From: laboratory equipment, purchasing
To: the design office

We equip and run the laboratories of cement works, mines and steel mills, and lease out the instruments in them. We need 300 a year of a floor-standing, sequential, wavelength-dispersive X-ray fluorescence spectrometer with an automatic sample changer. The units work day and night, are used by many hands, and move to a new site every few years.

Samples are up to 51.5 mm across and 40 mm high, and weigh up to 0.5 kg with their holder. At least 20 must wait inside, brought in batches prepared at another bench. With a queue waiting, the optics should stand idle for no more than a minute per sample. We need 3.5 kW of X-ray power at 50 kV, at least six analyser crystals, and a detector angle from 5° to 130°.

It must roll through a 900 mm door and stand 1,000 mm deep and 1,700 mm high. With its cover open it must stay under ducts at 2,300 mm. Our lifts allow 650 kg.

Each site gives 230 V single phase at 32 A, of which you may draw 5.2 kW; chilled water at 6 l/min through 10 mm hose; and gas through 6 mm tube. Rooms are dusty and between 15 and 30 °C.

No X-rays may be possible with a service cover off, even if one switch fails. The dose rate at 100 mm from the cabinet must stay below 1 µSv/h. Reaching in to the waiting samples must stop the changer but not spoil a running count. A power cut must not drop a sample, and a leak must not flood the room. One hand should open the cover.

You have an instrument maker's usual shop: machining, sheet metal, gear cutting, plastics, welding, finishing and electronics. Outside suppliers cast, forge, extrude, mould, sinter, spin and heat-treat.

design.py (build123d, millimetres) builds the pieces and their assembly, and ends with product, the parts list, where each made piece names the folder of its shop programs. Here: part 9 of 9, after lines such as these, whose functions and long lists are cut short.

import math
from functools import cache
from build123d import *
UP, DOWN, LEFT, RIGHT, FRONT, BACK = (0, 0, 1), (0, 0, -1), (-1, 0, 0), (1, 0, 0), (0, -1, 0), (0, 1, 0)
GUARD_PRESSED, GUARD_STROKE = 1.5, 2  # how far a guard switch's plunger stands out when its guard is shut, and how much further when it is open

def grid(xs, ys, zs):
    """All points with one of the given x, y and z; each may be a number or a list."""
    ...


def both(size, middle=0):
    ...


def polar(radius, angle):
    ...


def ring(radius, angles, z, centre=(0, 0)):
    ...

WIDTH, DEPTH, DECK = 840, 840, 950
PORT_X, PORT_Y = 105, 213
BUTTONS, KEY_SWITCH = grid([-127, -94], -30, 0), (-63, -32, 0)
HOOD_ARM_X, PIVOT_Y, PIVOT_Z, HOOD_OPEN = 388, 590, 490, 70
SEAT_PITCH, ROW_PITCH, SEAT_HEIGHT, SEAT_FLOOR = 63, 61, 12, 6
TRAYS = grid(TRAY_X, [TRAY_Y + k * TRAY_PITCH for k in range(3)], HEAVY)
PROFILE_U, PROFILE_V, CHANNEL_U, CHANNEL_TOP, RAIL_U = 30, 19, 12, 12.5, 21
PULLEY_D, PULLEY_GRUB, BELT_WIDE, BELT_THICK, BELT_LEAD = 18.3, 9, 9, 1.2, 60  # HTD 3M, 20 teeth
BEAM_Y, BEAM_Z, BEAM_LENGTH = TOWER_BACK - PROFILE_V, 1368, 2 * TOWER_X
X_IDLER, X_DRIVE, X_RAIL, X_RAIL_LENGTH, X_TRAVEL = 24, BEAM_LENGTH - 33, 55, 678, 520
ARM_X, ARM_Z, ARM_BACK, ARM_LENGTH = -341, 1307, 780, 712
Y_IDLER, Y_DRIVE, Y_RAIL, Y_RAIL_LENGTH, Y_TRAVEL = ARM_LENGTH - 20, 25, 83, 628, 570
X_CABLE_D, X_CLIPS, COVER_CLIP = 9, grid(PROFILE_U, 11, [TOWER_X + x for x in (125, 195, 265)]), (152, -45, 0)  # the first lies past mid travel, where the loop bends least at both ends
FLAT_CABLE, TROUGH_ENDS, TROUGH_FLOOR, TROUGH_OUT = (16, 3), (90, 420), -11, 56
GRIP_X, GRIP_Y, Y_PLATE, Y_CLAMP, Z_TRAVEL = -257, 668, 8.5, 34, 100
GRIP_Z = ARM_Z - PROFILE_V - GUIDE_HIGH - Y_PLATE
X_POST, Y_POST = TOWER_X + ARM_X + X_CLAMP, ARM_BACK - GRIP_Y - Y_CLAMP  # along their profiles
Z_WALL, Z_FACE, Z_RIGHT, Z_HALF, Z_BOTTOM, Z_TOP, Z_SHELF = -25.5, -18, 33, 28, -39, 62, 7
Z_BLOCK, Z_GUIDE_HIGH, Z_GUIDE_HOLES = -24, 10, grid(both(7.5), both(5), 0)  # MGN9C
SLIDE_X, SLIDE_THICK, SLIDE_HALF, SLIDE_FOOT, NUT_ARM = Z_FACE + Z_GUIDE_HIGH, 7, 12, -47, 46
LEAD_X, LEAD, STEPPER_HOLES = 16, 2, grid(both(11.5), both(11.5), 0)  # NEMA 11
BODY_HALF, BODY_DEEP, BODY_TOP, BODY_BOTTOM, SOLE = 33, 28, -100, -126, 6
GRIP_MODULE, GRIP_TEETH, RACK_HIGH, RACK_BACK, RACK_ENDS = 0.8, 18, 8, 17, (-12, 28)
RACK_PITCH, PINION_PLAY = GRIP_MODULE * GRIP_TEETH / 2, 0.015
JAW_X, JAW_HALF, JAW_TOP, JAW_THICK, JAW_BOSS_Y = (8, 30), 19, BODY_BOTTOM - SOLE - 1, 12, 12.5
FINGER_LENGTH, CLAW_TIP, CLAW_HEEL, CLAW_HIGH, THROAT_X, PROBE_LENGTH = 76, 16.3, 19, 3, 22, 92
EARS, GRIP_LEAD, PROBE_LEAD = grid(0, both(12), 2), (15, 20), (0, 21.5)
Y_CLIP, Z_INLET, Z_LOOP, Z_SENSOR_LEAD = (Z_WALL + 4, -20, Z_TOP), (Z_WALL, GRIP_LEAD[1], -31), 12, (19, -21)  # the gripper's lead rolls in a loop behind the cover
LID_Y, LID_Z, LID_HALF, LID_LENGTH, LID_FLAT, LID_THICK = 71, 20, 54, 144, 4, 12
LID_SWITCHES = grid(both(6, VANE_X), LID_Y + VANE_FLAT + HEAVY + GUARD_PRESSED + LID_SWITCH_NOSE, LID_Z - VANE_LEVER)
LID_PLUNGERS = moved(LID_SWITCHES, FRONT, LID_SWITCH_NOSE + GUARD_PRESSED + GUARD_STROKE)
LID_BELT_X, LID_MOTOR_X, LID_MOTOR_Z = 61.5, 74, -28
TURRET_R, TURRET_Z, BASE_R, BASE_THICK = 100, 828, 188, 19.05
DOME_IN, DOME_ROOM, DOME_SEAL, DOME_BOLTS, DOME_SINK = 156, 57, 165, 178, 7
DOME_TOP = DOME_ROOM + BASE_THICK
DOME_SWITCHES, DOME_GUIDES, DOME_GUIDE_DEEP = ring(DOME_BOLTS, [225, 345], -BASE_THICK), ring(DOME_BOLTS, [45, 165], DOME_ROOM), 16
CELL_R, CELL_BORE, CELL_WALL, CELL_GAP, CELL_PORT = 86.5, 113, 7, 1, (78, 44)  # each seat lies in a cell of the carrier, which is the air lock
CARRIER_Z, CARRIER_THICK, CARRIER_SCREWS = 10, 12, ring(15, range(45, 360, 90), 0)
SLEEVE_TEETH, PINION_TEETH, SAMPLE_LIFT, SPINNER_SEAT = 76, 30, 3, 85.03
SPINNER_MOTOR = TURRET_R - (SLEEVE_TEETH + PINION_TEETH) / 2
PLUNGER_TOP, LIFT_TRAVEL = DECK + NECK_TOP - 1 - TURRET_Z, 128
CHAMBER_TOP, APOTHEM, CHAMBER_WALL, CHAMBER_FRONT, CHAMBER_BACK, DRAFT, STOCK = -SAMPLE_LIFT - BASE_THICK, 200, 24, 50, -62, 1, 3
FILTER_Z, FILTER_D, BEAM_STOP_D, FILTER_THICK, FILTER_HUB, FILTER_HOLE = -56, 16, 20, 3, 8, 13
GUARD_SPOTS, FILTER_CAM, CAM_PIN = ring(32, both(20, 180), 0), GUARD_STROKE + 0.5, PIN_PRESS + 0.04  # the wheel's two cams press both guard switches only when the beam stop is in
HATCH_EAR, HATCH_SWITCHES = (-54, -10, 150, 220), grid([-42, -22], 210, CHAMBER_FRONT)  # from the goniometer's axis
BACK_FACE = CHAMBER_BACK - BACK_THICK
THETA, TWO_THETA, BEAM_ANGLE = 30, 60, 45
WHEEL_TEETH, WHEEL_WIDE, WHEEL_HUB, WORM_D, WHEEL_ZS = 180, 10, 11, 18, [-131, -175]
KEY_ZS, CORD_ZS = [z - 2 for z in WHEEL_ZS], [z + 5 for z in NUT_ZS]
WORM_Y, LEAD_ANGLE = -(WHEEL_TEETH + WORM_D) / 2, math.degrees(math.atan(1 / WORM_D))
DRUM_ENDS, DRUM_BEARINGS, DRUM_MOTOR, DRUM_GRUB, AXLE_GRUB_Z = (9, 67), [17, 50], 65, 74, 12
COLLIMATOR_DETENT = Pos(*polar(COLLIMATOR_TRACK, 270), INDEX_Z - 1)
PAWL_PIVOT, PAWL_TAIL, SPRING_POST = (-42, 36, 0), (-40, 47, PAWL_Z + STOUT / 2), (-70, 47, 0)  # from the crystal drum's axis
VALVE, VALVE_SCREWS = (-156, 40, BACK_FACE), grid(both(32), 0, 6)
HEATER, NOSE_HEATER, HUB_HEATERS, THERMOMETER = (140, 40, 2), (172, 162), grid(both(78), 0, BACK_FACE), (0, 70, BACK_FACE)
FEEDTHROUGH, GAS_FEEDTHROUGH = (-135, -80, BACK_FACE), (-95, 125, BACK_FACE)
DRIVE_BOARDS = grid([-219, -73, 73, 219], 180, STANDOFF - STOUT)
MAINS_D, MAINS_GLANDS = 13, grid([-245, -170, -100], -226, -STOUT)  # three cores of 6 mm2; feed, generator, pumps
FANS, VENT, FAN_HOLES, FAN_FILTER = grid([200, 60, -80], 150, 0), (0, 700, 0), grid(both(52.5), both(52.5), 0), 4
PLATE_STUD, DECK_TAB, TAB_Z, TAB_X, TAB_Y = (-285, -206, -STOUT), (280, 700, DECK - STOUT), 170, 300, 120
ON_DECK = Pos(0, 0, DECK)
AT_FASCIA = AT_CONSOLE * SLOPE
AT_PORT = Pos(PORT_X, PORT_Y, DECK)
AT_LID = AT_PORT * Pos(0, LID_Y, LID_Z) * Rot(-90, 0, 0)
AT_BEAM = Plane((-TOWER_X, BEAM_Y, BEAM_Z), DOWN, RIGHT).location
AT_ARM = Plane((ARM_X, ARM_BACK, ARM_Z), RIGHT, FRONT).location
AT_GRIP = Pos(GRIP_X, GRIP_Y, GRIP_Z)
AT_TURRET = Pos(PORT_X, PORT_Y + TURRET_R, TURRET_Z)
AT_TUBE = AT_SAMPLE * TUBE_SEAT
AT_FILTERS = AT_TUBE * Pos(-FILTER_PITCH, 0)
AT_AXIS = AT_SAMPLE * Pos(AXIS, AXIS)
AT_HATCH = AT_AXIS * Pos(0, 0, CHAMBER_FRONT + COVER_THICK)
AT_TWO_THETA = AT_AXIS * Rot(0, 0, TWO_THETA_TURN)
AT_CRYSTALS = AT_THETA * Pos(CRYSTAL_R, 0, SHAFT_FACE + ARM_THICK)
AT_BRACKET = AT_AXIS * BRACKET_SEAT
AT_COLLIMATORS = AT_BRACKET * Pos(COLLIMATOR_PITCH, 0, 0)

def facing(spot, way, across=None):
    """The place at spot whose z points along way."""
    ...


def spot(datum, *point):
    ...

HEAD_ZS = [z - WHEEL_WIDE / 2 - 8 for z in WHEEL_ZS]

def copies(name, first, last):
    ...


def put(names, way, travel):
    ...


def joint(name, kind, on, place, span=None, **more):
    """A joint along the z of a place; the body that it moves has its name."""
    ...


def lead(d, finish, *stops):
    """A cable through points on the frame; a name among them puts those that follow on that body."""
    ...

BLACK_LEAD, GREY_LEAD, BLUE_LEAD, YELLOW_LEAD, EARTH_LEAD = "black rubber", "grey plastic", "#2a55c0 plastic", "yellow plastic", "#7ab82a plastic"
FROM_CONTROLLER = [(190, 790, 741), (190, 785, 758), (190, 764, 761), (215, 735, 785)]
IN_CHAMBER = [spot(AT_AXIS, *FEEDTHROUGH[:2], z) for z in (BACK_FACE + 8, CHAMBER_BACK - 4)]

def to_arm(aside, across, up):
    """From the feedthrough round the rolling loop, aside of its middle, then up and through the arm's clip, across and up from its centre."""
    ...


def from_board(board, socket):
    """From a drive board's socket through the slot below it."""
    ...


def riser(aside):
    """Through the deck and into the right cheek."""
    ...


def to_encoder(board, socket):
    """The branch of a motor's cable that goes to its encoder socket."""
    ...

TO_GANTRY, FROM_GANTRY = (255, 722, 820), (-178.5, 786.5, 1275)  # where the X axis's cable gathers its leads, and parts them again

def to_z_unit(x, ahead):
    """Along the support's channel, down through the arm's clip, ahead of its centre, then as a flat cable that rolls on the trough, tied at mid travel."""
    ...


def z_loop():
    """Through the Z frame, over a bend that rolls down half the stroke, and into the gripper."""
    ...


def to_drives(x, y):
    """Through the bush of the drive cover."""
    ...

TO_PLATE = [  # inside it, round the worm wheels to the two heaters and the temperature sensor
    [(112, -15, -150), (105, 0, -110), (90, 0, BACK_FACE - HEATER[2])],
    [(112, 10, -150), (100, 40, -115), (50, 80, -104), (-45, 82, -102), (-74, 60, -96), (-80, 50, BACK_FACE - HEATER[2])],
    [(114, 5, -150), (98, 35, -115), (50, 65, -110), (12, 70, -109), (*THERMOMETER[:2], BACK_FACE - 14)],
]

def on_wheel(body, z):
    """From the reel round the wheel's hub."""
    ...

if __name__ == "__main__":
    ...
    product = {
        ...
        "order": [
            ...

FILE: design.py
            {"put": ["@y axis"], "path": [[0, 0, -30], [0, -800, 0]]}, put(copies("Cap screw M4x12", 15, 18), UP, 17), put(copies("Sill", 1, 2), UP, 20),
            put(copies("Button screw M4x16", 1, 4), UP, 21), put(["@canopy"], UP, 470), put(["Window tape-1"], LEFT, 20), put(["Window tape-2"], RIGHT, 20),
            put(["Window-1"], LEFT, 20), put(["Window-2"], RIGHT, 20),
            put(["Roof-1"], UP, 90), put(copies("Button screw M4x8", 14, 17), UP, 13), {"put": ["@tray 1"], "path": [[0, 0, 60], [0, -500, 0]]},
            {"put": ["@tray 2"], "path": [[0, 0, 60], [0, -500, 0]]}, {"put": ["@tray 3"], "path": [[0, 0, 60], [0, -500, 0]]},
            {"put": copies("Cup", 1, 8), "path": [[0, 0, 60], [0, -500, 0]]}, {"put": copies("Cup", 9, 12), "path": [[0, 0, 100], [0, -900, 0]]},
            {"put": copies("Carton", 1, 3), "path": [[0, 0, 100], [0, -900, 0]]}, put(["@hood"], UP, 560), put(copies("Cap screw M4x12", 19, 22), UP, 17),
            {"put": copies("Cap screw M4x6", 23, 26), "path": [[0, 0, 11], [0, -40, 0]]},
            {"put": copies("Cap screw M4x6", 27, 28), "path": [[0, 0, 11], [-40, 0, 0]]}, {"put": copies("Cap screw M4x6", 29, 30), "path": [[0, 0, 11], [40, 0, 0]]},
            {"put": copies("Cap screw M4x6", 31, 32), "path": [[0, 0, 11], [0, 40, 0]]}, {"put": ["@left door"], "path": [[0, 0, 5], [0, -60, 0]]},
            {"put": ["@right door"], "path": [[0, 0, 5], [0, -60, 0]]}, {"put": ["@left panel"], "path": [[0, 0, 5], [-60, 0, 0]]},
            {"put": ["@right panel"], "path": [[0, 0, 5], [60, 0, 0]]}, {"put": ["@rear panel"], "path": [[0, 0, 5], [0, 60, 0]]},
            put(copies("Panel lock", 1, 2), FRONT, 40), put(copies("Panel lock", 3, 4), BACK, 40), put(copies("Panel lock", 5, 6), LEFT, 40),
            put(copies("Panel lock", 7, 8), RIGHT, 40),
        ],

        # Set screws, and all screws on the gantry, the lid, the turret and the goniometer, go in with thread lock; glued bearings, with retaining compound
        "joints": [
            joint("x", "slide", "frame", AT_BEAM * Pos(RAIL_U, -PROFILE_V, X_POST), [0, X_TRAVEL]),
            joint("y", "slide", "x", AT_ARM * Pos(RAIL_U, -PROFILE_V, ARM_BACK - GRIP_Y), [0, Y_TRAVEL]),
            joint("z", "slide", "y", AT_GRIP * facing((SLIDE_X, 0, Z_BLOCK), DOWN), [0, Z_TRAVEL]),
            joint("grip", "slide", "z", AT_GRIP * facing((0, JAW_BOSS_Y, BODY_BOTTOM + RACK_HIGH / 2), RIGHT), [-1, 5]),
            joint("left jaw", "slide", "z", AT_GRIP * facing((0, -JAW_BOSS_Y, BODY_BOTTOM + RACK_HIGH / 2), LEFT)),
            joint("grip pinion", "hinge", "z", AT_GRIP * Pos(0, 0, BODY_BOTTOM + RACK_HIGH / 2)),
            joint("x pulley", "hinge", "frame", AT_BEAM * facing((0, 0, X_DRIVE), RIGHT)),
            joint("x idler", "hinge", "frame", AT_BEAM * facing((0, 0, X_IDLER), RIGHT)),
            joint("y pulley", "hinge", "x", AT_ARM * facing((0, 0, Y_DRIVE), RIGHT)),
            joint("y idler", "hinge", "x", AT_ARM * facing((0, 0, Y_IDLER), RIGHT)),
            joint("z screw", "hinge", "y", AT_GRIP * Pos(LEAD_X, 0, Z_TOP)),
            joint("lid", "hinge", "frame", AT_PORT * facing((0, LID_Y, LID_Z), RIGHT), [0, 90]),
            *[joint(f"{side} lid guard", "slide", "frame", AT_PORT * facing(p, BACK), [0, GUARD_STROKE + 1]) for side, p in zip(("outer", "inner"), LID_PLUNGERS)],
            joint("lid pulley", "hinge", "frame", AT_PORT * facing((LID_BELT_X, LID_Y, LID_MOTOR_Z), RIGHT)),
            joint("lift", "slide", "frame", AT_TURRET * facing((0, -TURRET_R, -BASE_THICK), DOWN), [0, LIFT_TRAVEL]),
            joint("turret", "hinge", "frame", AT_TURRET * Pos(0, 0, -BASE_THICK), [0, 180], after={"lift": LIFT_TRAVEL}),
            joint("front spinner", "hinge", "turret", AT_TURRET * Pos(0, -TURRET_R, CARRIER_Z)),
            joint("rear spinner", "hinge", "turret", AT_TURRET * Pos(0, TURRET_R, CARRIER_Z)),
            joint("front pinion", "hinge", "turret", AT_TURRET * Pos(0, -SPINNER_MOTOR, CARRIER_Z)),
            joint("rear pinion", "hinge", "turret", AT_TURRET * Pos(0, SPINNER_MOTOR, CARRIER_Z)),
            joint("filter", "hinge", "frame", AT_FILTERS * Pos(0, 0, FILTER_Z), [0, 300]),
            *[joint(f"{side} stop guard", "slide", "frame", AT_FILTERS * Pos(x, y, FILTER_Z + FILTER_CAM), [-GUARD_STROKE, 0]) for side, (x, y, _) in zip(("front", "rear"), GUARD_SPOTS)],
            joint("collimator changer", "hinge", "frame", AT_COLLIMATORS * Pos(0, 0, DRUM_BEARINGS[1]), [0, 240]),
            joint("two theta", "hinge", "frame", AT_AXIS * facing((0, 0, CHAMBER_BACK), DOWN), [2 - TWO_THETA, 148 - TWO_THETA]),
            joint("theta", "hinge", "frame", AT_AXIS * facing((0, 0, CHAMBER_BACK), DOWN), [1 - THETA, 74 - THETA]),
            joint("two theta worm", "hinge", "frame", AT_AXIS * facing((0, WORM_Y, WHEEL_ZS[0]), RIGHT)),
            joint("theta worm", "hinge", "frame", AT_AXIS * facing((0, WORM_Y, WHEEL_ZS[1]), RIGHT)),
            joint("crystal changer", "hinge", "theta", AT_CRYSTALS * Pos(0, 0, DRUM_BEARINGS[1]), [0, 360]),
            joint("pawl", "hinge", "theta", AT_CRYSTALS * Pos(PAWL_PIVOT), [-9, 0.2]),
            joint("collimator detent", "slide", "frame", AT_COLLIMATORS * COLLIMATOR_DETENT, [-0.8, 0]),
            joint("hood", "hinge", "frame", ON_DECK * facing((0, PIVOT_Y, PIVOT_Z), LEFT), [0, HOOD_OPEN], holds_by=["Hinge rotor-1", "Left hinge case-1"]),
        ],
        "stops": [
            {"joint": "hood", "at": HOOD_OPEN, "between": ["Hood arm-1", "Canopy-1"]},
            *[{"joint": "turret", "at": angle, "between": ["Dowel 5x16-9", "Turret base-1"]} for angle in (0, 180)],  # the servo holds the pin against the stop
            {"joint": "z", "at": Z_TRAVEL, "between": ["Dowel 3x14-1", "Z block-1"]},
        ],
        "followers": [
            {"joint": "pawl", "between": ["Pawl-1", "Crystal index-1"], "toward": 1},
            {"joint": "collimator detent", "between": ["Detent ball-1", "Collimator index-1"], "toward": 1},
            {"joint": "front stop guard", "between": ["Beam stop switch ball-1", "Filter cam-1"], "toward": -1},
            {"joint": "rear stop guard", "between": ["Beam stop switch ball-2", "Filter cam-2", "Filter cam-1"], "toward": -1},
            {"joint": "outer lid guard", "between": ["Lid switch ball-1", "Lid vane-1"], "toward": -1},
            {"joint": "inner lid guard", "between": ["Lid switch ball-2", "Lid vane-1"], "toward": -1},
        ],
        "springs": [{"copy": "Pawl spring-1", "from": ["pawl", spot(AT_CRYSTALS, *PAWL_TAIL)], "to": ["theta", spot(AT_CRYSTALS, *SPRING_POST[:2], PAWL_TAIL[2])]}],
        "couples": [
            {"follows": "x pulley", "drive": "x", "ratio": -360 / BELT_LEAD, "between": ["Pulley-3", "Belt clamp-1"], "belt": "X belt-1"},
            {"follows": "x idler", "drive": "x pulley", "between": ["Idler-1", "Pulley-3"], "belt": "X belt-1"},
            {"follows": "y pulley", "drive": "y", "ratio": -360 / BELT_LEAD, "between": ["Pulley-4", "Belt clamp-2"], "belt": "Y belt-1"},
            {"follows": "y idler", "drive": "y pulley", "between": ["Idler-2", "Pulley-4"], "belt": "Y belt-1"},
            {"follows": "z screw", "drive": "z", "ratio": 360 / LEAD, "between": ["Lead screw-1", "Lead nut-1"], "unit": True},
            {"follows": "grip pinion", "drive": "grip", "ratio": -math.degrees(1 / RACK_PITCH), "between": ["Grip pinion-1", "Rack-1"]},
            {"follows": "left jaw", "drive": "grip pinion", "ratio": -math.radians(RACK_PITCH), "between": ["Rack-2", "Grip pinion-1"]},
            {"follows": "lid pulley", "drive": "lid", "between": ["Pulley-2", "Pulley-1"], "belt": "Lid belt-1"},
            {"follows": "front pinion", "drive": "front spinner", "ratio": -SLEEVE_TEETH / PINION_TEETH, "between": ["Spinner pinion-1", "Spinner sleeve-1"]},
            {"follows": "rear pinion", "drive": "rear spinner", "ratio": -SLEEVE_TEETH / PINION_TEETH, "between": ["Spinner pinion-2", "Spinner sleeve-2"]},
            {"follows": "two theta worm", "drive": "two theta", "ratio": WHEEL_TEETH, "between": ["Worm-1", "Two theta wheel-1"]},
            {"follows": "theta worm", "drive": "theta", "ratio": WHEEL_TEETH, "between": ["Worm-2", "Theta wheel-1"]},
        ],
        "drives": [
            {"joint": "x", "by": ["Gantry servo-1", "Gantry servo shaft-1"], "rated": 70, "peak": 140, "speed": 400},
            {"joint": "y", "by": ["Gantry servo-2", "Gantry servo shaft-2"], "rated": 70, "peak": 140, "speed": 400},
            {"joint": "z", "by": ["Z stepper-1", "Lead screw-1"], "rated": 35, "peak": 45, "speed": 40},
            {"joint": "grip", "by": ["Gripper motor-1", "Gripper motor shaft-1"], "rated": 20, "peak": 35, "speed": 15},
            {"joint": "lid", "by": ["Lid motor-1", "Lid motor shaft-1"], "rated": 2, "peak": 2.2, "speed": 60},
            {"joint": "lift", "by": ["Lift actuator-1", "Lift rod-1"], "rated": 60, "peak": 100, "speed": 60},
            {"joint": "turret", "by": ["Turret servo-1", "Turret servo shaft-1"], "rated": 3.3, "peak": 5, "speed": 75},
            {"joint": "front spinner", "by": ["Spinner motor-1", "Spinner motor shaft-1"], "rated": 0.2, "peak": 0.4, "speed": 180},
            {"joint": "rear spinner", "by": ["Spinner motor-2", "Spinner motor shaft-2"], "rated": 0.2, "peak": 0.4, "speed": 180},
            {"joint": "filter", "by": ["Filter motor-1", "Filter motor shaft-1"], "rated": 0.3, "peak": 0.5, "speed": 120},
            {"joint": "collimator changer", "by": ["Drum motor-2", "Drum motor shaft-2"], "rated": 0.3, "peak": 0.5, "speed": 120},
            {"joint": "crystal changer", "by": ["Drum motor-1", "Drum motor shaft-1"], "rated": 0.3, "peak": 0.5, "speed": 120},
            {"joint": "two theta", "by": ["Worm servo-1", "Worm servo shaft-1"], "rated": 6, "peak": 12, "speed": 40},
            {"joint": "theta", "by": ["Worm servo-2", "Worm servo shaft-2"], "rated": 6, "peak": 12, "speed": 40},
        ],
        # Rails
        #   230 V 32 A, cores of 6 mm2: mains gland, breaker with its 30 mA trip, mains filter; through both contactors in series to the generator (17 A)
        #   230 V 10 A, cores of 1 mm2: from the branch breaker to the power supply and both pumps
        #   Earth: mains gland to its own stud on the plinth; from three more studs to the board plate, the deck and each panel
        #   60 kV 160 mA, 3.5 kW at most: generator to the X-ray tube
        #   24 V standing: power supply to controller (with 8.3 A for the heaters), pulse analyser, safety relay and three fans, and with the CAN lead to each drive board, which makes 5 V and 3.3 V from it
        #   24 V for the motors: through two outputs of the safety relay, one for the changer (boards 1 and 2), one for the spectrometer (3 and 4); an 8 A fuse on each board
        # Drive boards: four bridges, each with a shunt and a current limit that the processor sets to the motor's, and four inputs for an encoder with its home or end switch
        #   1: X servo (3.4 A peak) with its home and end sensors, Z stepper (two bridges, 1.5 A) with its home sensor, gripper motor (0.4 A) with the probe's switch; the input of the stepper's second bridge takes the X end sensor
        #   2: Y servo (3.4 A) with its home and end sensors, lid motor (1.2 A) with its end switches, lift actuator (1.5 A)
        #   3: theta servo (3.4 A), front spinner (0.4 A), turret servo (3.4 A), filter motor (0.4 A); the spinner has no encoder, and its input takes the theta read head
        #   4: two-theta servo (3.4 A), rear spinner (0.4 A), crystal and collimator drum motors (0.4 A); the spinner's input takes the two-theta read head
        # Controller: generator, console board, lamps, four heaters (2.1 A each), gas unit, both vacuum valves and water level; both gauges, the conductivity and the Pt100 on its analogue inputs
        #   CAN to the drive boards, Ethernet to the network socket
        # Safety relay, each input on two channels: the stop button cuts all motors and both contactors; the hood switch cuts the changer's motors alone, and no count is lost
        #   The contactors, whose mirror contacts it reads, need the key, the water's flow, both hatch switches, both dome switches, and both lid switches or both beam stop switches closed
        #   Every guard switch is closed only while its guard presses it; one that stays closed while its partner opens locks the contactors out
        #   The water valve hangs on an output of its own: either leak sensor, or a loss of power, shuts it and drops the contactors
        # No axis has a brake: Z, lift, lid and goniometer lock themselves. A lead is drawn as one cable for all its cores, without its plugs
        "cables": [
            # Mains
            lead(MAINS_D, GREY_LEAD, (305, 828, 214.5), (305, 812, 214.5), (305, 794, 214.5), (301, 746, 230), (285, 712, 288), (262, 696, 358), (247, 706, 406), (245, 738, 420), (245, 755, 420), (245, 772, 420)),
            *[lead(5, GREY_LEAD, (245 + k / 3, 772, 420), (240 + k, 793, 430), (230 + k, 802, 455), (230 + k, 802, 473)) for k in (-9, 9)],
            lead(4, EARTH_LEAD, (305, 797, 211), (314, 778, 200), (318, 766, 165), (280, 768, 156), (185, 778, 158), (156, 784, 140), (150, 785, 113)),
            *[lead(3, EARTH_LEAD, (side * 320, 94, 105), (side * 300, 105, 130), (side * 295, 50, 165), (side * TAB_X, 11, TAB_Z)) for side in (-1, 1)],
            *[lead(3, EARTH_LEAD, (side * 320, 94, 105), (side * 335, 105, 135), (side * 380, 118, 165), (side * 409, TAB_Y, TAB_Z)) for side in (-1, 1)],
            lead(3, EARTH_LEAD, (100, 784, 105), (104, 790, 130), (130, 792, 240), (220, 798, 275), (290, 810, 275), (TAB_X, 829, TAB_Z + 100)),
            lead(4, EARTH_LEAD, (100, 784, 105), (106, 784, 130), (150, 768, 260), (250, 745, 325), (283, 740, 410), (285, 755, 438)),
            lead(3, EARTH_LEAD, (285, 755, 442), (288, 745, 470), (285, 715, 800), (280, 700, 938)),
            *[lead(5, GREY_LEAD, (230 + k, 812, 558), (228 + k, 812, 580), (200, 812 + k / 3, 600), (10, 812 + k / 3, 600), (-13 - k, 812, 585), (-15 - k, 812, 566)) for k in (-9, 9)],
            *[lead(5, GREY_LEAD, (-15, y, 466), (-12, y, 450), (15, y, 436), (90, y, 436), (116, y, 452), (120, y, 473)) for y in (806, 818)],
            *[lead(5, GREY_LEAD, (120, y, 558), (127, y, 580), (145, y, 587), (163, y, 580), (170, y, 558)) for y in (790, 800)],
            *[lead(5, GREY_LEAD, (170 + k, 802, 473), (170 + k, 802, 452), (170 + k, 793, 428), (170 + k / 3, 772, 420)) for k in (-9, 9)],
            lead(MAINS_D, GREY_LEAD, (170, 772, 420), (170, 755, 420), (170, 738, 420), (160, 692, 408), (115, 668, 368), (100, 665, 325)),
            lead(6, GREY_LEAD, (-20, 812, 466), (-26, 812, 446), (-50, 812, 446), (-57, 812, 473)),
            lead(6, GREY_LEAD, (-57, 778, 558), (-62, 778, 590), (-84, 778, 592), (-90, 778, 573)),
            lead(6.6, GREY_LEAD, (-57, 790, 558), (-48, 790, 586), (10, 788, 590), (70, 788, 590), (90, 788, 560), (90, 797, 460), (95, 797, 428), (96.7, 772, 420), (96.7, 755, 420), (96.7, 738, 420), (112, 705, 405), (148, 690, 330), (150, 620, 225), (150, 320, 200), (110, 230, 290), (30, 200, 283)),
            lead(6.6, GREY_LEAD, (-57, 820, 558), (-48, 826, 584), (10, 828, 588), (70, 826, 588), (90, 824, 560), (92, 826, 450), (103, 805, 421), (103.3, 772, 420), (103.3, 755, 420), (103.3, 738, 420), (125, 708, 405), (165, 690, 330), (172, 620, 262), (180, 490, 255), (225, 472, 232), (240, 455, 226)),
            lead(14, BLACK_LEAD, spot(AT_TUBE, 0, 0, 305), *[(187.4 + polar(130, a)[0], min(413 + (30 - a) * 0.4, 455), 428 + polar(130, a)[1]) for a in range(10, -100, -20)], (145, 455, 298)),  # bends of 130
            # 24 V and bus
            lead(6, GREY_LEAD, (-100, 805, 573), (-70, 815, 605), (25, 818, 605), (50, 818, 566)),
            lead(5, GREY_LEAD, (-115, 795, 573), (-80, 790, 615), (30, 788, 620), (65, 788, 650)),
            lead(5, GREY_LEAD, (-200, 795, 573), (-200, 795, 631)),
            lead(3, BLACK_LEAD, (-200, 800, 458), (-200, 822, 420), (-200, 825, 380), (-200, 822, 313)),
            *[lead(3, BLACK_LEAD, (-x + 60, 822, 290), (-x + 80, 822, 290)) for x, _, _ in FANS[:2]],
            lead(3, YELLOW_LEAD, (82, 810, 516), (98, 810, 516)),
            lead(3, YELLOW_LEAD, (76, 831, 500), (86, 835, 500), (110, 834, 500), (160, 834, 500), (170, 831, 500)),
            *[lead(5, GREY_LEAD, (50, 826, 566), (40, 826, 700), (-x / 2 + 45, 822, 770), (-x + 54, 805, 790), (-x + 54, 782, 797)) for x, _, _ in DRIVE_BOARDS],
            lead(4, GREY_LEAD, (150, 795, 741), (155, 800, 800), (163, 790, 826), (163, 773, 828)),
            *[lead(4, GREY_LEAD, (-x - 56, 773, 844), (-x - 70, 795, 850), (-x - 185, 795, 835), (-x - 202, 773, 828)) for x, _, _ in DRIVE_BOARDS[:3]],
            lead(4, GREY_LEAD, (65, 785, 700), (-55, 785, 700)),
            lead(4, GREY_LEAD, (65, 797, 636), (-50, 800, 622), (-135, 788, 610), (-165, 764, 604), (-175, 730, 560), (-175, 720, 325)),
            lead(4, BLUE_LEAD, (232, 800, 631), (280, 803, 600), (285, 822, 430), (288, 826, 340), (322, 795, 275), (332, 774, 205), (316, 774, 173), (305, 797, 169.5)),
            # Safety chain: water flow, leak sensors and water valve, lid, hatch, dome cover, beam stop, and out to the hood and back
            lead(3, YELLOW_LEAD, (74, 778, 566), (85, 780, 600), (235, 784, 607), (256, 776, 610), (256, 760, 610), (240, 725, 560), (182, 700, 350), (176, 640, 275), (182, 490, 268), (222, 472, 252), (240, 455, 246)),
            lead(3, YELLOW_LEAD, (70, 780, 566), (82, 784, 603), (235, 788, 611), (258, 778, 613), (258, 760, 613), (244, 725, 560), (186, 700, 350), (178, 640, 285), (184, 500, 225), (190, 472, 160), (190, 470, 114)),
            lead(3, YELLOW_LEAD, (66, 780, 566), (80, 786, 606), (235, 790, 614), (254, 778, 606), (254, 760, 606), (236, 725, 560), (174, 700, 350), (166, 640, 275), (150, 470, 215), (145, 428, 150), (145, 425, 113)),
            lead(3, YELLOW_LEAD, (78, 782, 566), (88, 786, 597), (235, 790, 602), (262, 780, 601), (262, 760, 601), (270, 735, 550), (268, 738, 335), (260, 768, 290), (260, 772, 262.5)),
            *[lead(2, YELLOW_LEAD, (55 + k, 785, 566), (50 + k, 785, 735), (66 + k, 764, 761), (60 + k, 700, 800), (48 + k, 560, 915), *[spot(AT_PORT, x + k, y + back, z) for back in (80, 30)]) for x, y, z in LID_SWITCHES for k in both(1.2)],
            *[lead(2, YELLOW_LEAD, (45 + k, 788, 566), (35 + k, 788, 735), (34 + k, 764, 761), (10 + k, 700, 790), *[spot(AT_AXIS, x + k, y, z - back) for back in (200, 60, 30)]) for x, y, z in HATCH_SWITCHES for k in both(1.2)],
            *[lead(2, YELLOW_LEAD, (50 + k, 796, 566), (55 + k, 796, 735), (80 + k, 764, 761), (140 + k, 700, 765), (277 + k, 520, 750), (277 + k, 320, 742), *way, *[spot(AT_TURRET, x + k, y, z - below) for below in (52, 30)]) for (x, y, z), way in zip(DOME_SWITCHES, ([(240, 185, 742), (20, 172, 742)], [])) for k in both(1.2)],
            *[lead(2, YELLOW_LEAD, (55 + k, 792, 566), (52 + k, 792, 735), (72 + k, 764, 761), (100 + k, 720, 750), (108 + k, 560, 690), (122 + k, 470, 684), *[spot(AT_FILTERS, x + k, y - aside, z) for aside, z in ((12, 48), (0, 30))]) for x, y, _ in GUARD_SPOTS for k in both(1.2)],
            *[lead(2, YELLOW_LEAD, (50 + k, 780, 566), (45 + k, 780, 735), (60 + k, 764, 761), (50 + k, 700, 800), (14 + k, 580, 918), (13 + k, 520, 936), (13 + k, 200, 936), (40 + k, 125 + k, 936), (165, 62 + k, 926), (193, 50 + k, 932), (195, 49 + k, 944), (195, 49 + k, 952), (188, 48 + k, 962), (177, 47 + 2 * k, 954)) for k in (-1, 1)],
            *[lead(3, GREY_LEAD, *to_encoder(board, socket)) for board, sockets in enumerate(([0, 1, 3], [0, 1, 2], range(4), range(4))) for socket in sockets],
            # Gantry; up the right cheek, along the beam in three clips, and in a hanging loop of 420 to the X carriage
            lead(6, BLACK_LEAD, *from_board(0, 0), *riser(8), (402, 790, 1265), (378, 798, 1289), (361, 810, 1289)),
            lead(3, BLACK_LEAD, *from_board(0, 0), *riser(8), (402, 795, 1278), (378, 793, 1303), (345, 792, 1316), (316, 794, 1326), (300, 810, 1334), *grid([285, 240, -200], BEAM_Y, 1339.3), (-232, 816, 1335), (-260, 805, 1335)),
            lead(3, BLACK_LEAD, *to_encoder(0, 2), *from_board(0, 2)[3:], *riser(8), (402, 788, 1282), (378, 788, 1302), (367, 790, 1325), (365, 791, 1372), (340, 790, 1388), (302, 789, 1387), (285, 794.5, 1385)),
            *[lead(4, BLACK_LEAD, *from_board(board, socket), TO_GANTRY) for board, socket in ((0, 1), (0, 2), (0, 3), (1, 0))],
            lead(X_CABLE_D, BLACK_LEAD, TO_GANTRY, *riser(0), (403, 775, 1255), (378, 790, 1292), (345, 789, 1297), (316, 791, 1311), (294, 808, 1326), *grid([273, 255, 195, 135, 118], BEAM_Y + 0.5, 1331.5), (78, 820, 1326), (44, 819, 1307), (21, 817, 1274), (-15, 810, 1212), (-90, 798, 1185), "x", (-160, 790, 1208), (*FROM_GANTRY[:2], 1248), FROM_GANTRY),
            lead(4, BLACK_LEAD, "x", FROM_GANTRY, (-188, 786, 1290), (-202, 778, 1300), (-206, 762, 1305), (-219, 755, 1307)),
            lead(3, BLACK_LEAD, "x", (-225, 755, 1295), (-240, 766, 1281), (-341, 762, 1278), (-359, 742, 1278), (-360, 722, 1277.5), (-358, 710, 1282)),
            lead(3, BLACK_LEAD, "x", (-225, 755, 1295), (-240, 766, 1281), (-341, 764, 1279), (-370, 760, 1283), (-375, 745, 1300), *grid(-369.8, [720, 700, 200, 180], ARM_Z), (-375, 156, 1299), (-374, 140, 1287), (-363, 135, 1285)),
            lead(FLAT_CABLE[1], BLACK_LEAD, *to_z_unit(-297, -3.5), (-293, 628, 1335), (-275, 624, 1343), (-250, 632, 1346), (-241, 654, 1346)),
            lead(3, BLACK_LEAD, "y", *[spot(AT_GRIP, *p) for p in ((7.5, -21, 55), (12, -21, 52), (17, -21, 52), (*Z_SENSOR_LEAD, Z_TOP - Z_SHELF), (*Z_SENSOR_LEAD, Z_TOP + 4), (19, -14, 78))]),
            lead(FLAT_CABLE[1], BLUE_LEAD, *to_z_unit(-290, 3.5), (-286, 630, 1324), (-279, 626, 1300), (-280, 628, 1262), (-292, 645, 1240), (-305, 674, 1233), *z_loop(), spot(AT_GRIP, 6, 6, -75)),
            lead(3, BLACK_LEAD, "z", spot(AT_GRIP, 0, 8, -75), *[spot(AT_GRIP, *PROBE_LEAD, z) for z in (-90, BODY_TOP, BODY_BOTTOM - SOLE)], spot(AT_GRIP, 0, 16, -141), spot(AT_GRIP, 0, 5, -142)),
            # Lamps
            lead(4, GREY_LEAD, *FROM_CONTROLLER, *riser(-8), (400, 733, 1380), (398, 733, 1405), (380, 733, 1419), (345, 725, 1418), (325, 620, 1416), (310, 594, 1418)),
            lead(4, GREY_LEAD, *FROM_CONTROLLER, *riser(-8), (400, 737, 1380), (398, 737, 1405), (380, 737, 1419), (340, 737, 1418), (-15, 650, 1420), (-20, 620, 1402), (-20, 604, 1394), (-20, 580, 1396)),
            # Console
            lead(7, GREY_LEAD, (110, 790, 741), (105, 785, 758), (100, 764, 761), (70, 700, 800), (22, 580, 915), (20, 520, 928), (20, 200, 928), (30, 135, 928), (110, 60, 928), spot(AT_FASCIA, 31, -40, -20), spot(AT_FASCIA, 31, -40, -11)),
            lead(5, YELLOW_LEAD, (45, 775, 566), (35, 780, 735), (40, 764, 761), (30, 700, 800), (7, 580, 915), (5, 520, 928), (5, 200, 928), (12, 135, 928), (60, 60, 928), spot(AT_FASCIA, -30, -40, -20), spot(AT_FASCIA, -30, -40, -11)),
            *[lead(3, GREY_LEAD, spot(AT_FASCIA, x, y, -22), spot(AT_FASCIA, x + 10, y - 6, -29), spot(AT_FASCIA, to - 8, -54, -24), spot(AT_FASCIA, to, -54, -11)) for (x, y, _), to in zip([*BUTTONS, KEY_SWITCH], (33, -30, -15))],
            # Port and turret
            lead(5, BLACK_LEAD, *from_board(1, 1), (180, 560, 915), (193, 400, 922), (193, 350, 922)),
            lead(2, BLACK_LEAD, "lid", *[spot(AT_LID, *p) for p in ((-28, -39, -4), (-35, -30, -3), (-36, -20, 1), (-34, -13, 1))]),  # earths the floating seal plate
            lead(5, BLACK_LEAD, *from_board(1, 2), (108, 600, 600), (118, 400, 550), (108, 240, 545), (105, 213, 584)),
            lead(6, BLACK_LEAD, *from_board(2, 2), (70, 660, 640), (110, 560, 580), (116, 400, 560), (110, 335, 570), (105, 313, 611)),
            lead(5, GREY_LEAD, (120, 790, 741), (112, 785, 758), (108, 764, 761), (116, 600, 660), (122, 420, 615), (140, 330, 625), (136, 275, 660), (80, 245, 718), (66, 232, 754)),
            *[lead(3, BLACK_LEAD, *from_board(board, 1), (100 - 40 * board, 560, 915), (90, 360, 938), (104, 320, 940), (105, 313, 926)) for board in (2, 3)],
            *[lead(3, BLACK_LEAD, spot(AT_TURRET, 0, 0, DOME_TOP - 8), spot(AT_TURRET, 0, 0, DOME_ROOM - 2), "turret", *[spot(AT_TURRET, x, side * y, CELL_PORT[1]) for x, y in ((14, 4), (62, 10), (98, 45), (100, 70), (86, CELL_PORT[0]), (54, CELL_PORT[0]), (42, 68), (30, 54), (8, SPINNER_MOTOR))]) for side in (-1, 1)],
            # Chamber
            lead(4, BLACK_LEAD, *from_board(2, 3), (110, 560, 690), (135, 470, 700), spot(AT_FILTERS, 0, -8, 50)),
            lead(5, GREY_LEAD, (70, 790, 741), (40, 790, 755), (-30, 782, 760), (-45, 764, 761), (-60, 735, 761), (-215, 625, 775), (-271, 555, 748), (-273, 542, 718)),
            *[lead(6, BLACK_LEAD, *from_board(3 - k, 0), *to_drives(-4 + 8 * k, -6), *[spot(AT_AXIS, *p) for p in ((116, -58, z - 6), (120, WORM_Y + 18, z))]) for k, z in enumerate(WHEEL_ZS)],
            *[lead(4, GREY_LEAD, *from_board(3 - k, 1), *to_drives(-6, 1 + 4 * k), *[spot(AT_AXIS, *p) for p in ((102, 30, (z - 190) / 2), (66, 80, z - 2), (38, 90, z), (13, 90, z))]) for k, z in enumerate(HEAD_ZS)],
            *[lead(1, "steel", *on_wheel(body, z)) for body, z in zip(("two theta", "theta"), CORD_ZS)],
            *[lead(4, BLACK_LEAD, *from_board(3, socket), (-235 - 5 * socket, 660, 600), (-252, 570, 534), spot(AT_AXIS, *FEEDTHROUGH[:2], BACK_FACE - 22)) for socket in (2, 3)],
            lead(5, GREY_LEAD, (-140, 790, 631), (-140, 786, 610), (-140, 764, 604), (-185, 695, 560), (-243, 640, 533), (-252, 570, 528), spot(AT_AXIS, *FEEDTHROUGH[:2], BACK_FACE - 22)),
            lead(3, BLACK_LEAD, *IN_CHAMBER, *[spot(AT_AXIS, *p) for p in ((-137, -87, -59), (-134, -105, -59), *ring(171, range(225, 361, 15), -59), (170, 30, -42), (169, 60, -16))], *[spot(AT_BRACKET, *p) for p in ((58, -35, -12), (44, -16, -26), (33, -3, -24), (30, 0, -12), (30, 0, 5))]),
            lead(4, GREY_LEAD, *to_arm(3.6, 1.6, 0), *[spot(AT_TWO_THETA, *p) for p in ((87, 45, -38), (98, 26, -36), (112, 12, -34))]),
            lead(3, GREY_LEAD, *to_arm(-3.2, -1.6, -1.5), *[spot(AT_TWO_THETA, *p) for p in ((84, 60, -38), (94, 54, -34))]),
            lead(3, BLACK_LEAD, *to_arm(0, -1.6, 1.5), *[spot(AT_TWO_THETA, *p) for p in ((84, 53, -34), (83, 36, -37), (69, 22, -39), (50, 24, -39), (39, 42, -39), (28, 60, -39), (8, 65, -39))], "theta", *[spot(AT_CRYSTALS, *p) for p in ((0, -24, -14), (0, -11, -13.5), (0, -1.5, -7), (0, 0, 5))]),
            lead(4, GREY_LEAD, (100, 790, 741), (96, 785, 758), (92, 764, 761), (70, 640, 765), *[spot(AT_AXIS, *NOSE_HEATER, BACK_FACE - z) for z in (45, HEATER[2])]),
            lead(4, GREY_LEAD, (104, 790, 741), (100, 785, 758), (96, 764, 761), (120, 700, 755), (240, 520, 760), (240, 340, 765), (170, 272, 768), (80, 272, 770), *[spot(AT_HATCH, *NOSE_HEATER, z) for z in (35, HEATER[2])]),
            *[lead(4, GREY_LEAD, (65, 780, 640 + 4 * k), (-60, 785, 612), (-110, 764, 604), *to_drives(1 + 3 * k, 6 - 2 * k), *[spot(AT_AXIS, *p) for p in way]) for k, way in enumerate(TO_PLATE)],
            lead(4, GREY_LEAD, (215, 790, 631), (240, 790, 615), (260, 778, 605), (260, 760, 605), (235, 720, 550), (170, 690, 330), (160, 620, 240), (140, 400, 225), (95, 360, 220)),
            lead(5, GREY_LEAD, (225, 790, 631), (248, 792, 617), (267, 780, 608), (267, 760, 608), (275, 715, 550), (272, 670, 360), (255, 650, 305)),
            lead(5, GREY_LEAD, (225, 795, 631), (246, 797, 610), (264, 780, 598), (264, 760, 598), (245, 715, 540), (225, 640, 340), (232, 330, 330), (255, 280, 305)),
            # Vacuum, seal air, counter gas and its exhaust, helium, deionised water, and the chiller's water through exchanger and generator
            lead(20, "clear", spot(AT_AXIS, VALVE[0], VALVE[1] - 50, BACK_FACE - 48), (-277, 542, 555), (-300, 535, 485), (-312, 485, 442), (-302, 330, 436), (-225, 225, 420), (-182, 200, 360), (-180, 200, 308)),
            lead(10, "clear", (52, 221, 754), (45, 218, 700), (-60, 205, 480), (-150, 200, 380), (-180, 200, 345)),
            lead(6, BLUE_LEAD, (193, 797, 192), (190, 774, 194), (158, 735, 232), (158, 520, 245), (156, 300, 255), (80, 235, 480), (66, 208, 700), (66, 210, 754)),
            lead(4, BLUE_LEAD, (37, 232, 780), (27, 245, 780), (42, 256, 788), (53, 256.5, 804)),
            lead(4, BLUE_LEAD, (37, 215, 780), (5, 180, 785), (-12, 146, 815), (-12, 146, 890), (8, 175, 915), (38, 240, 922), (53, 256.5, 909)),
            lead(6, BLUE_LEAD, (215, 797, 169.5), (212, 776, 169.5), (160, 748, 165), (138, 700, 150), (138, 400, 160), (95, 345, 180)),
            lead(4, BLUE_LEAD, (40, 345, 253), (20, 370, 300), (-150, 400, 335), (-300, 440, 370), (-335, 480, 450), (-335, 520, 690), (-300, 532, 765), (-218, 548, 745), spot(AT_AXIS, *GAS_FEEDTHROUGH[:2], BACK_FACE - 22)),
            lead(4, BLUE_LEAD, spot(AT_AXIS, *GAS_FEEDTHROUGH[:2], BACK_FACE - 22), (-218, 555, 748), (-302, 544, 770), (-335, 550, 690), (-330, 600, 440), (-200, 745, 336), (140, 752, 300), (175, 750, 205), (205, 756, 188), (232, 772, 190), (237.5, 797, 192)),
            *[lead(3, BLUE_LEAD, *[spot(AT_AXIS, GAS_FEEDTHROUGH[0] + k, GAS_FEEDTHROUGH[1], z) for z in (BACK_FACE + 8, CHAMBER_BACK - 4)], spot(AT_AXIS, -89 + k, 123, -56), *[spot(AT_AXIS, *p) for p in ((-50, 118 + k, -57), (0, 112 + k, -57), (24 + k, 98 + k / 2, -57), (18 + k, 76 - k, -57), (-10, 68 - k, -57))], "two theta", *[spot(AT_TWO_THETA, x, y, z + k) for x, y, z in ((62, -52, -54), (84, -50, -36), (108, -32, -28), (118, -12, -28))]) for k in (-2, 2)],
            lead(6, BLUE_LEAD, (260, 797, 169.5), (254, 775, 169.5), (166, 748, 173), (146, 700, 158), (146, 400, 165), (95, 330, 192)),
            lead(4, BLUE_LEAD, (60, 330, 253), (62, 360, 310), (80, 450, 385), (95, 540, 470), (80, 560, 700), (15, 540, 880), (-18, 440, 935), (-25, 384, 941), (-25, 368, 926)),
            lead(12, "clear", (255, 320, 225), (255, 335, 225)),
            lead(12, "clear", (255, 385, 274), (268, 378, 365), (296, 376, 470), spot(AT_TUBE, 0, 34, 270)),
            lead(12, "clear", spot(AT_TUBE, 0, -34, 270), (318, 470, 480), (332, 474, 380), (325, 476, 300), (290, 492, 270)),
            lead(12, "clear", (255, 568, 290), (255, 595, 290)),
            lead(12, "clear", (212, 640, 240), (187, 600, 240), (183, 320, 240), (197, 270, 240)),
            lead(10, BLUE_LEAD, (260, 746.5, 214.5), (268, 722, 210), (315, 700, 190), (328, 580, 168), (305, 540, 168)),
            lead(10, BLUE_LEAD, (240, 568, 185), (231, 592, 185), (205, 603, 185), (180, 604, 185)),
            lead(10, BLUE_LEAD, (180, 690, 185), (202, 697, 189), (214, 722, 207), (215, 746.5, 214.5)),
        ],
        "tools": [{"on": "Gripper sole-1", "at": [GRIP_X, GRIP_Y, GRIP_Z + JAW_TOP - FINGER_LENGTH], "payload_kg": 0.5}],
        "show": [
            {"move": {"x": SEAT_PITCH, "y": GRIP_Y - TRAYS[2][1] - ROW_PITCH / 2, "grip": 4}, "seconds": 1},
            {"move": {"z": 60}, "seconds": 0.8},
            {"move": {"grip": 0}, "seconds": 0.3},
            {"move": {"z": 0}, "seconds": 0.6},
            {"move": {"y": GRIP_Y - PORT_Y}, "seconds": 0.6},
            {"move": {"x": PORT_X - GRIP_X}, "seconds": 0.9},
            {"move": {"z": 66}, "seconds": 0.6},
            {"move": {"grip": 4}, "seconds": 0.3},
            {"move": {"z": 0, "lift": LIFT_TRAVEL}, "seconds": 0.8},
            {"move": {"x": SEAT_PITCH}, "seconds": 0.8},
            {"move": {"lid": 90, "y": 0}, "seconds": 1.2},
            {"move": {"turret": 180, "filter": 180, "collimator changer": 120, "crystal changer": 90}, "seconds": 1.5},
            {"move": {"front spinner": 360, "theta": 30, "two theta": 60}, "seconds": 2, "steady": True},
        ],
        "spec": {"grams": 550000, "size": [WIDTH, None, 1500], "volts": 230, "watts": 5200, "hot": {c: 45 for c in copies("Heater", 1, 4)}},
    }
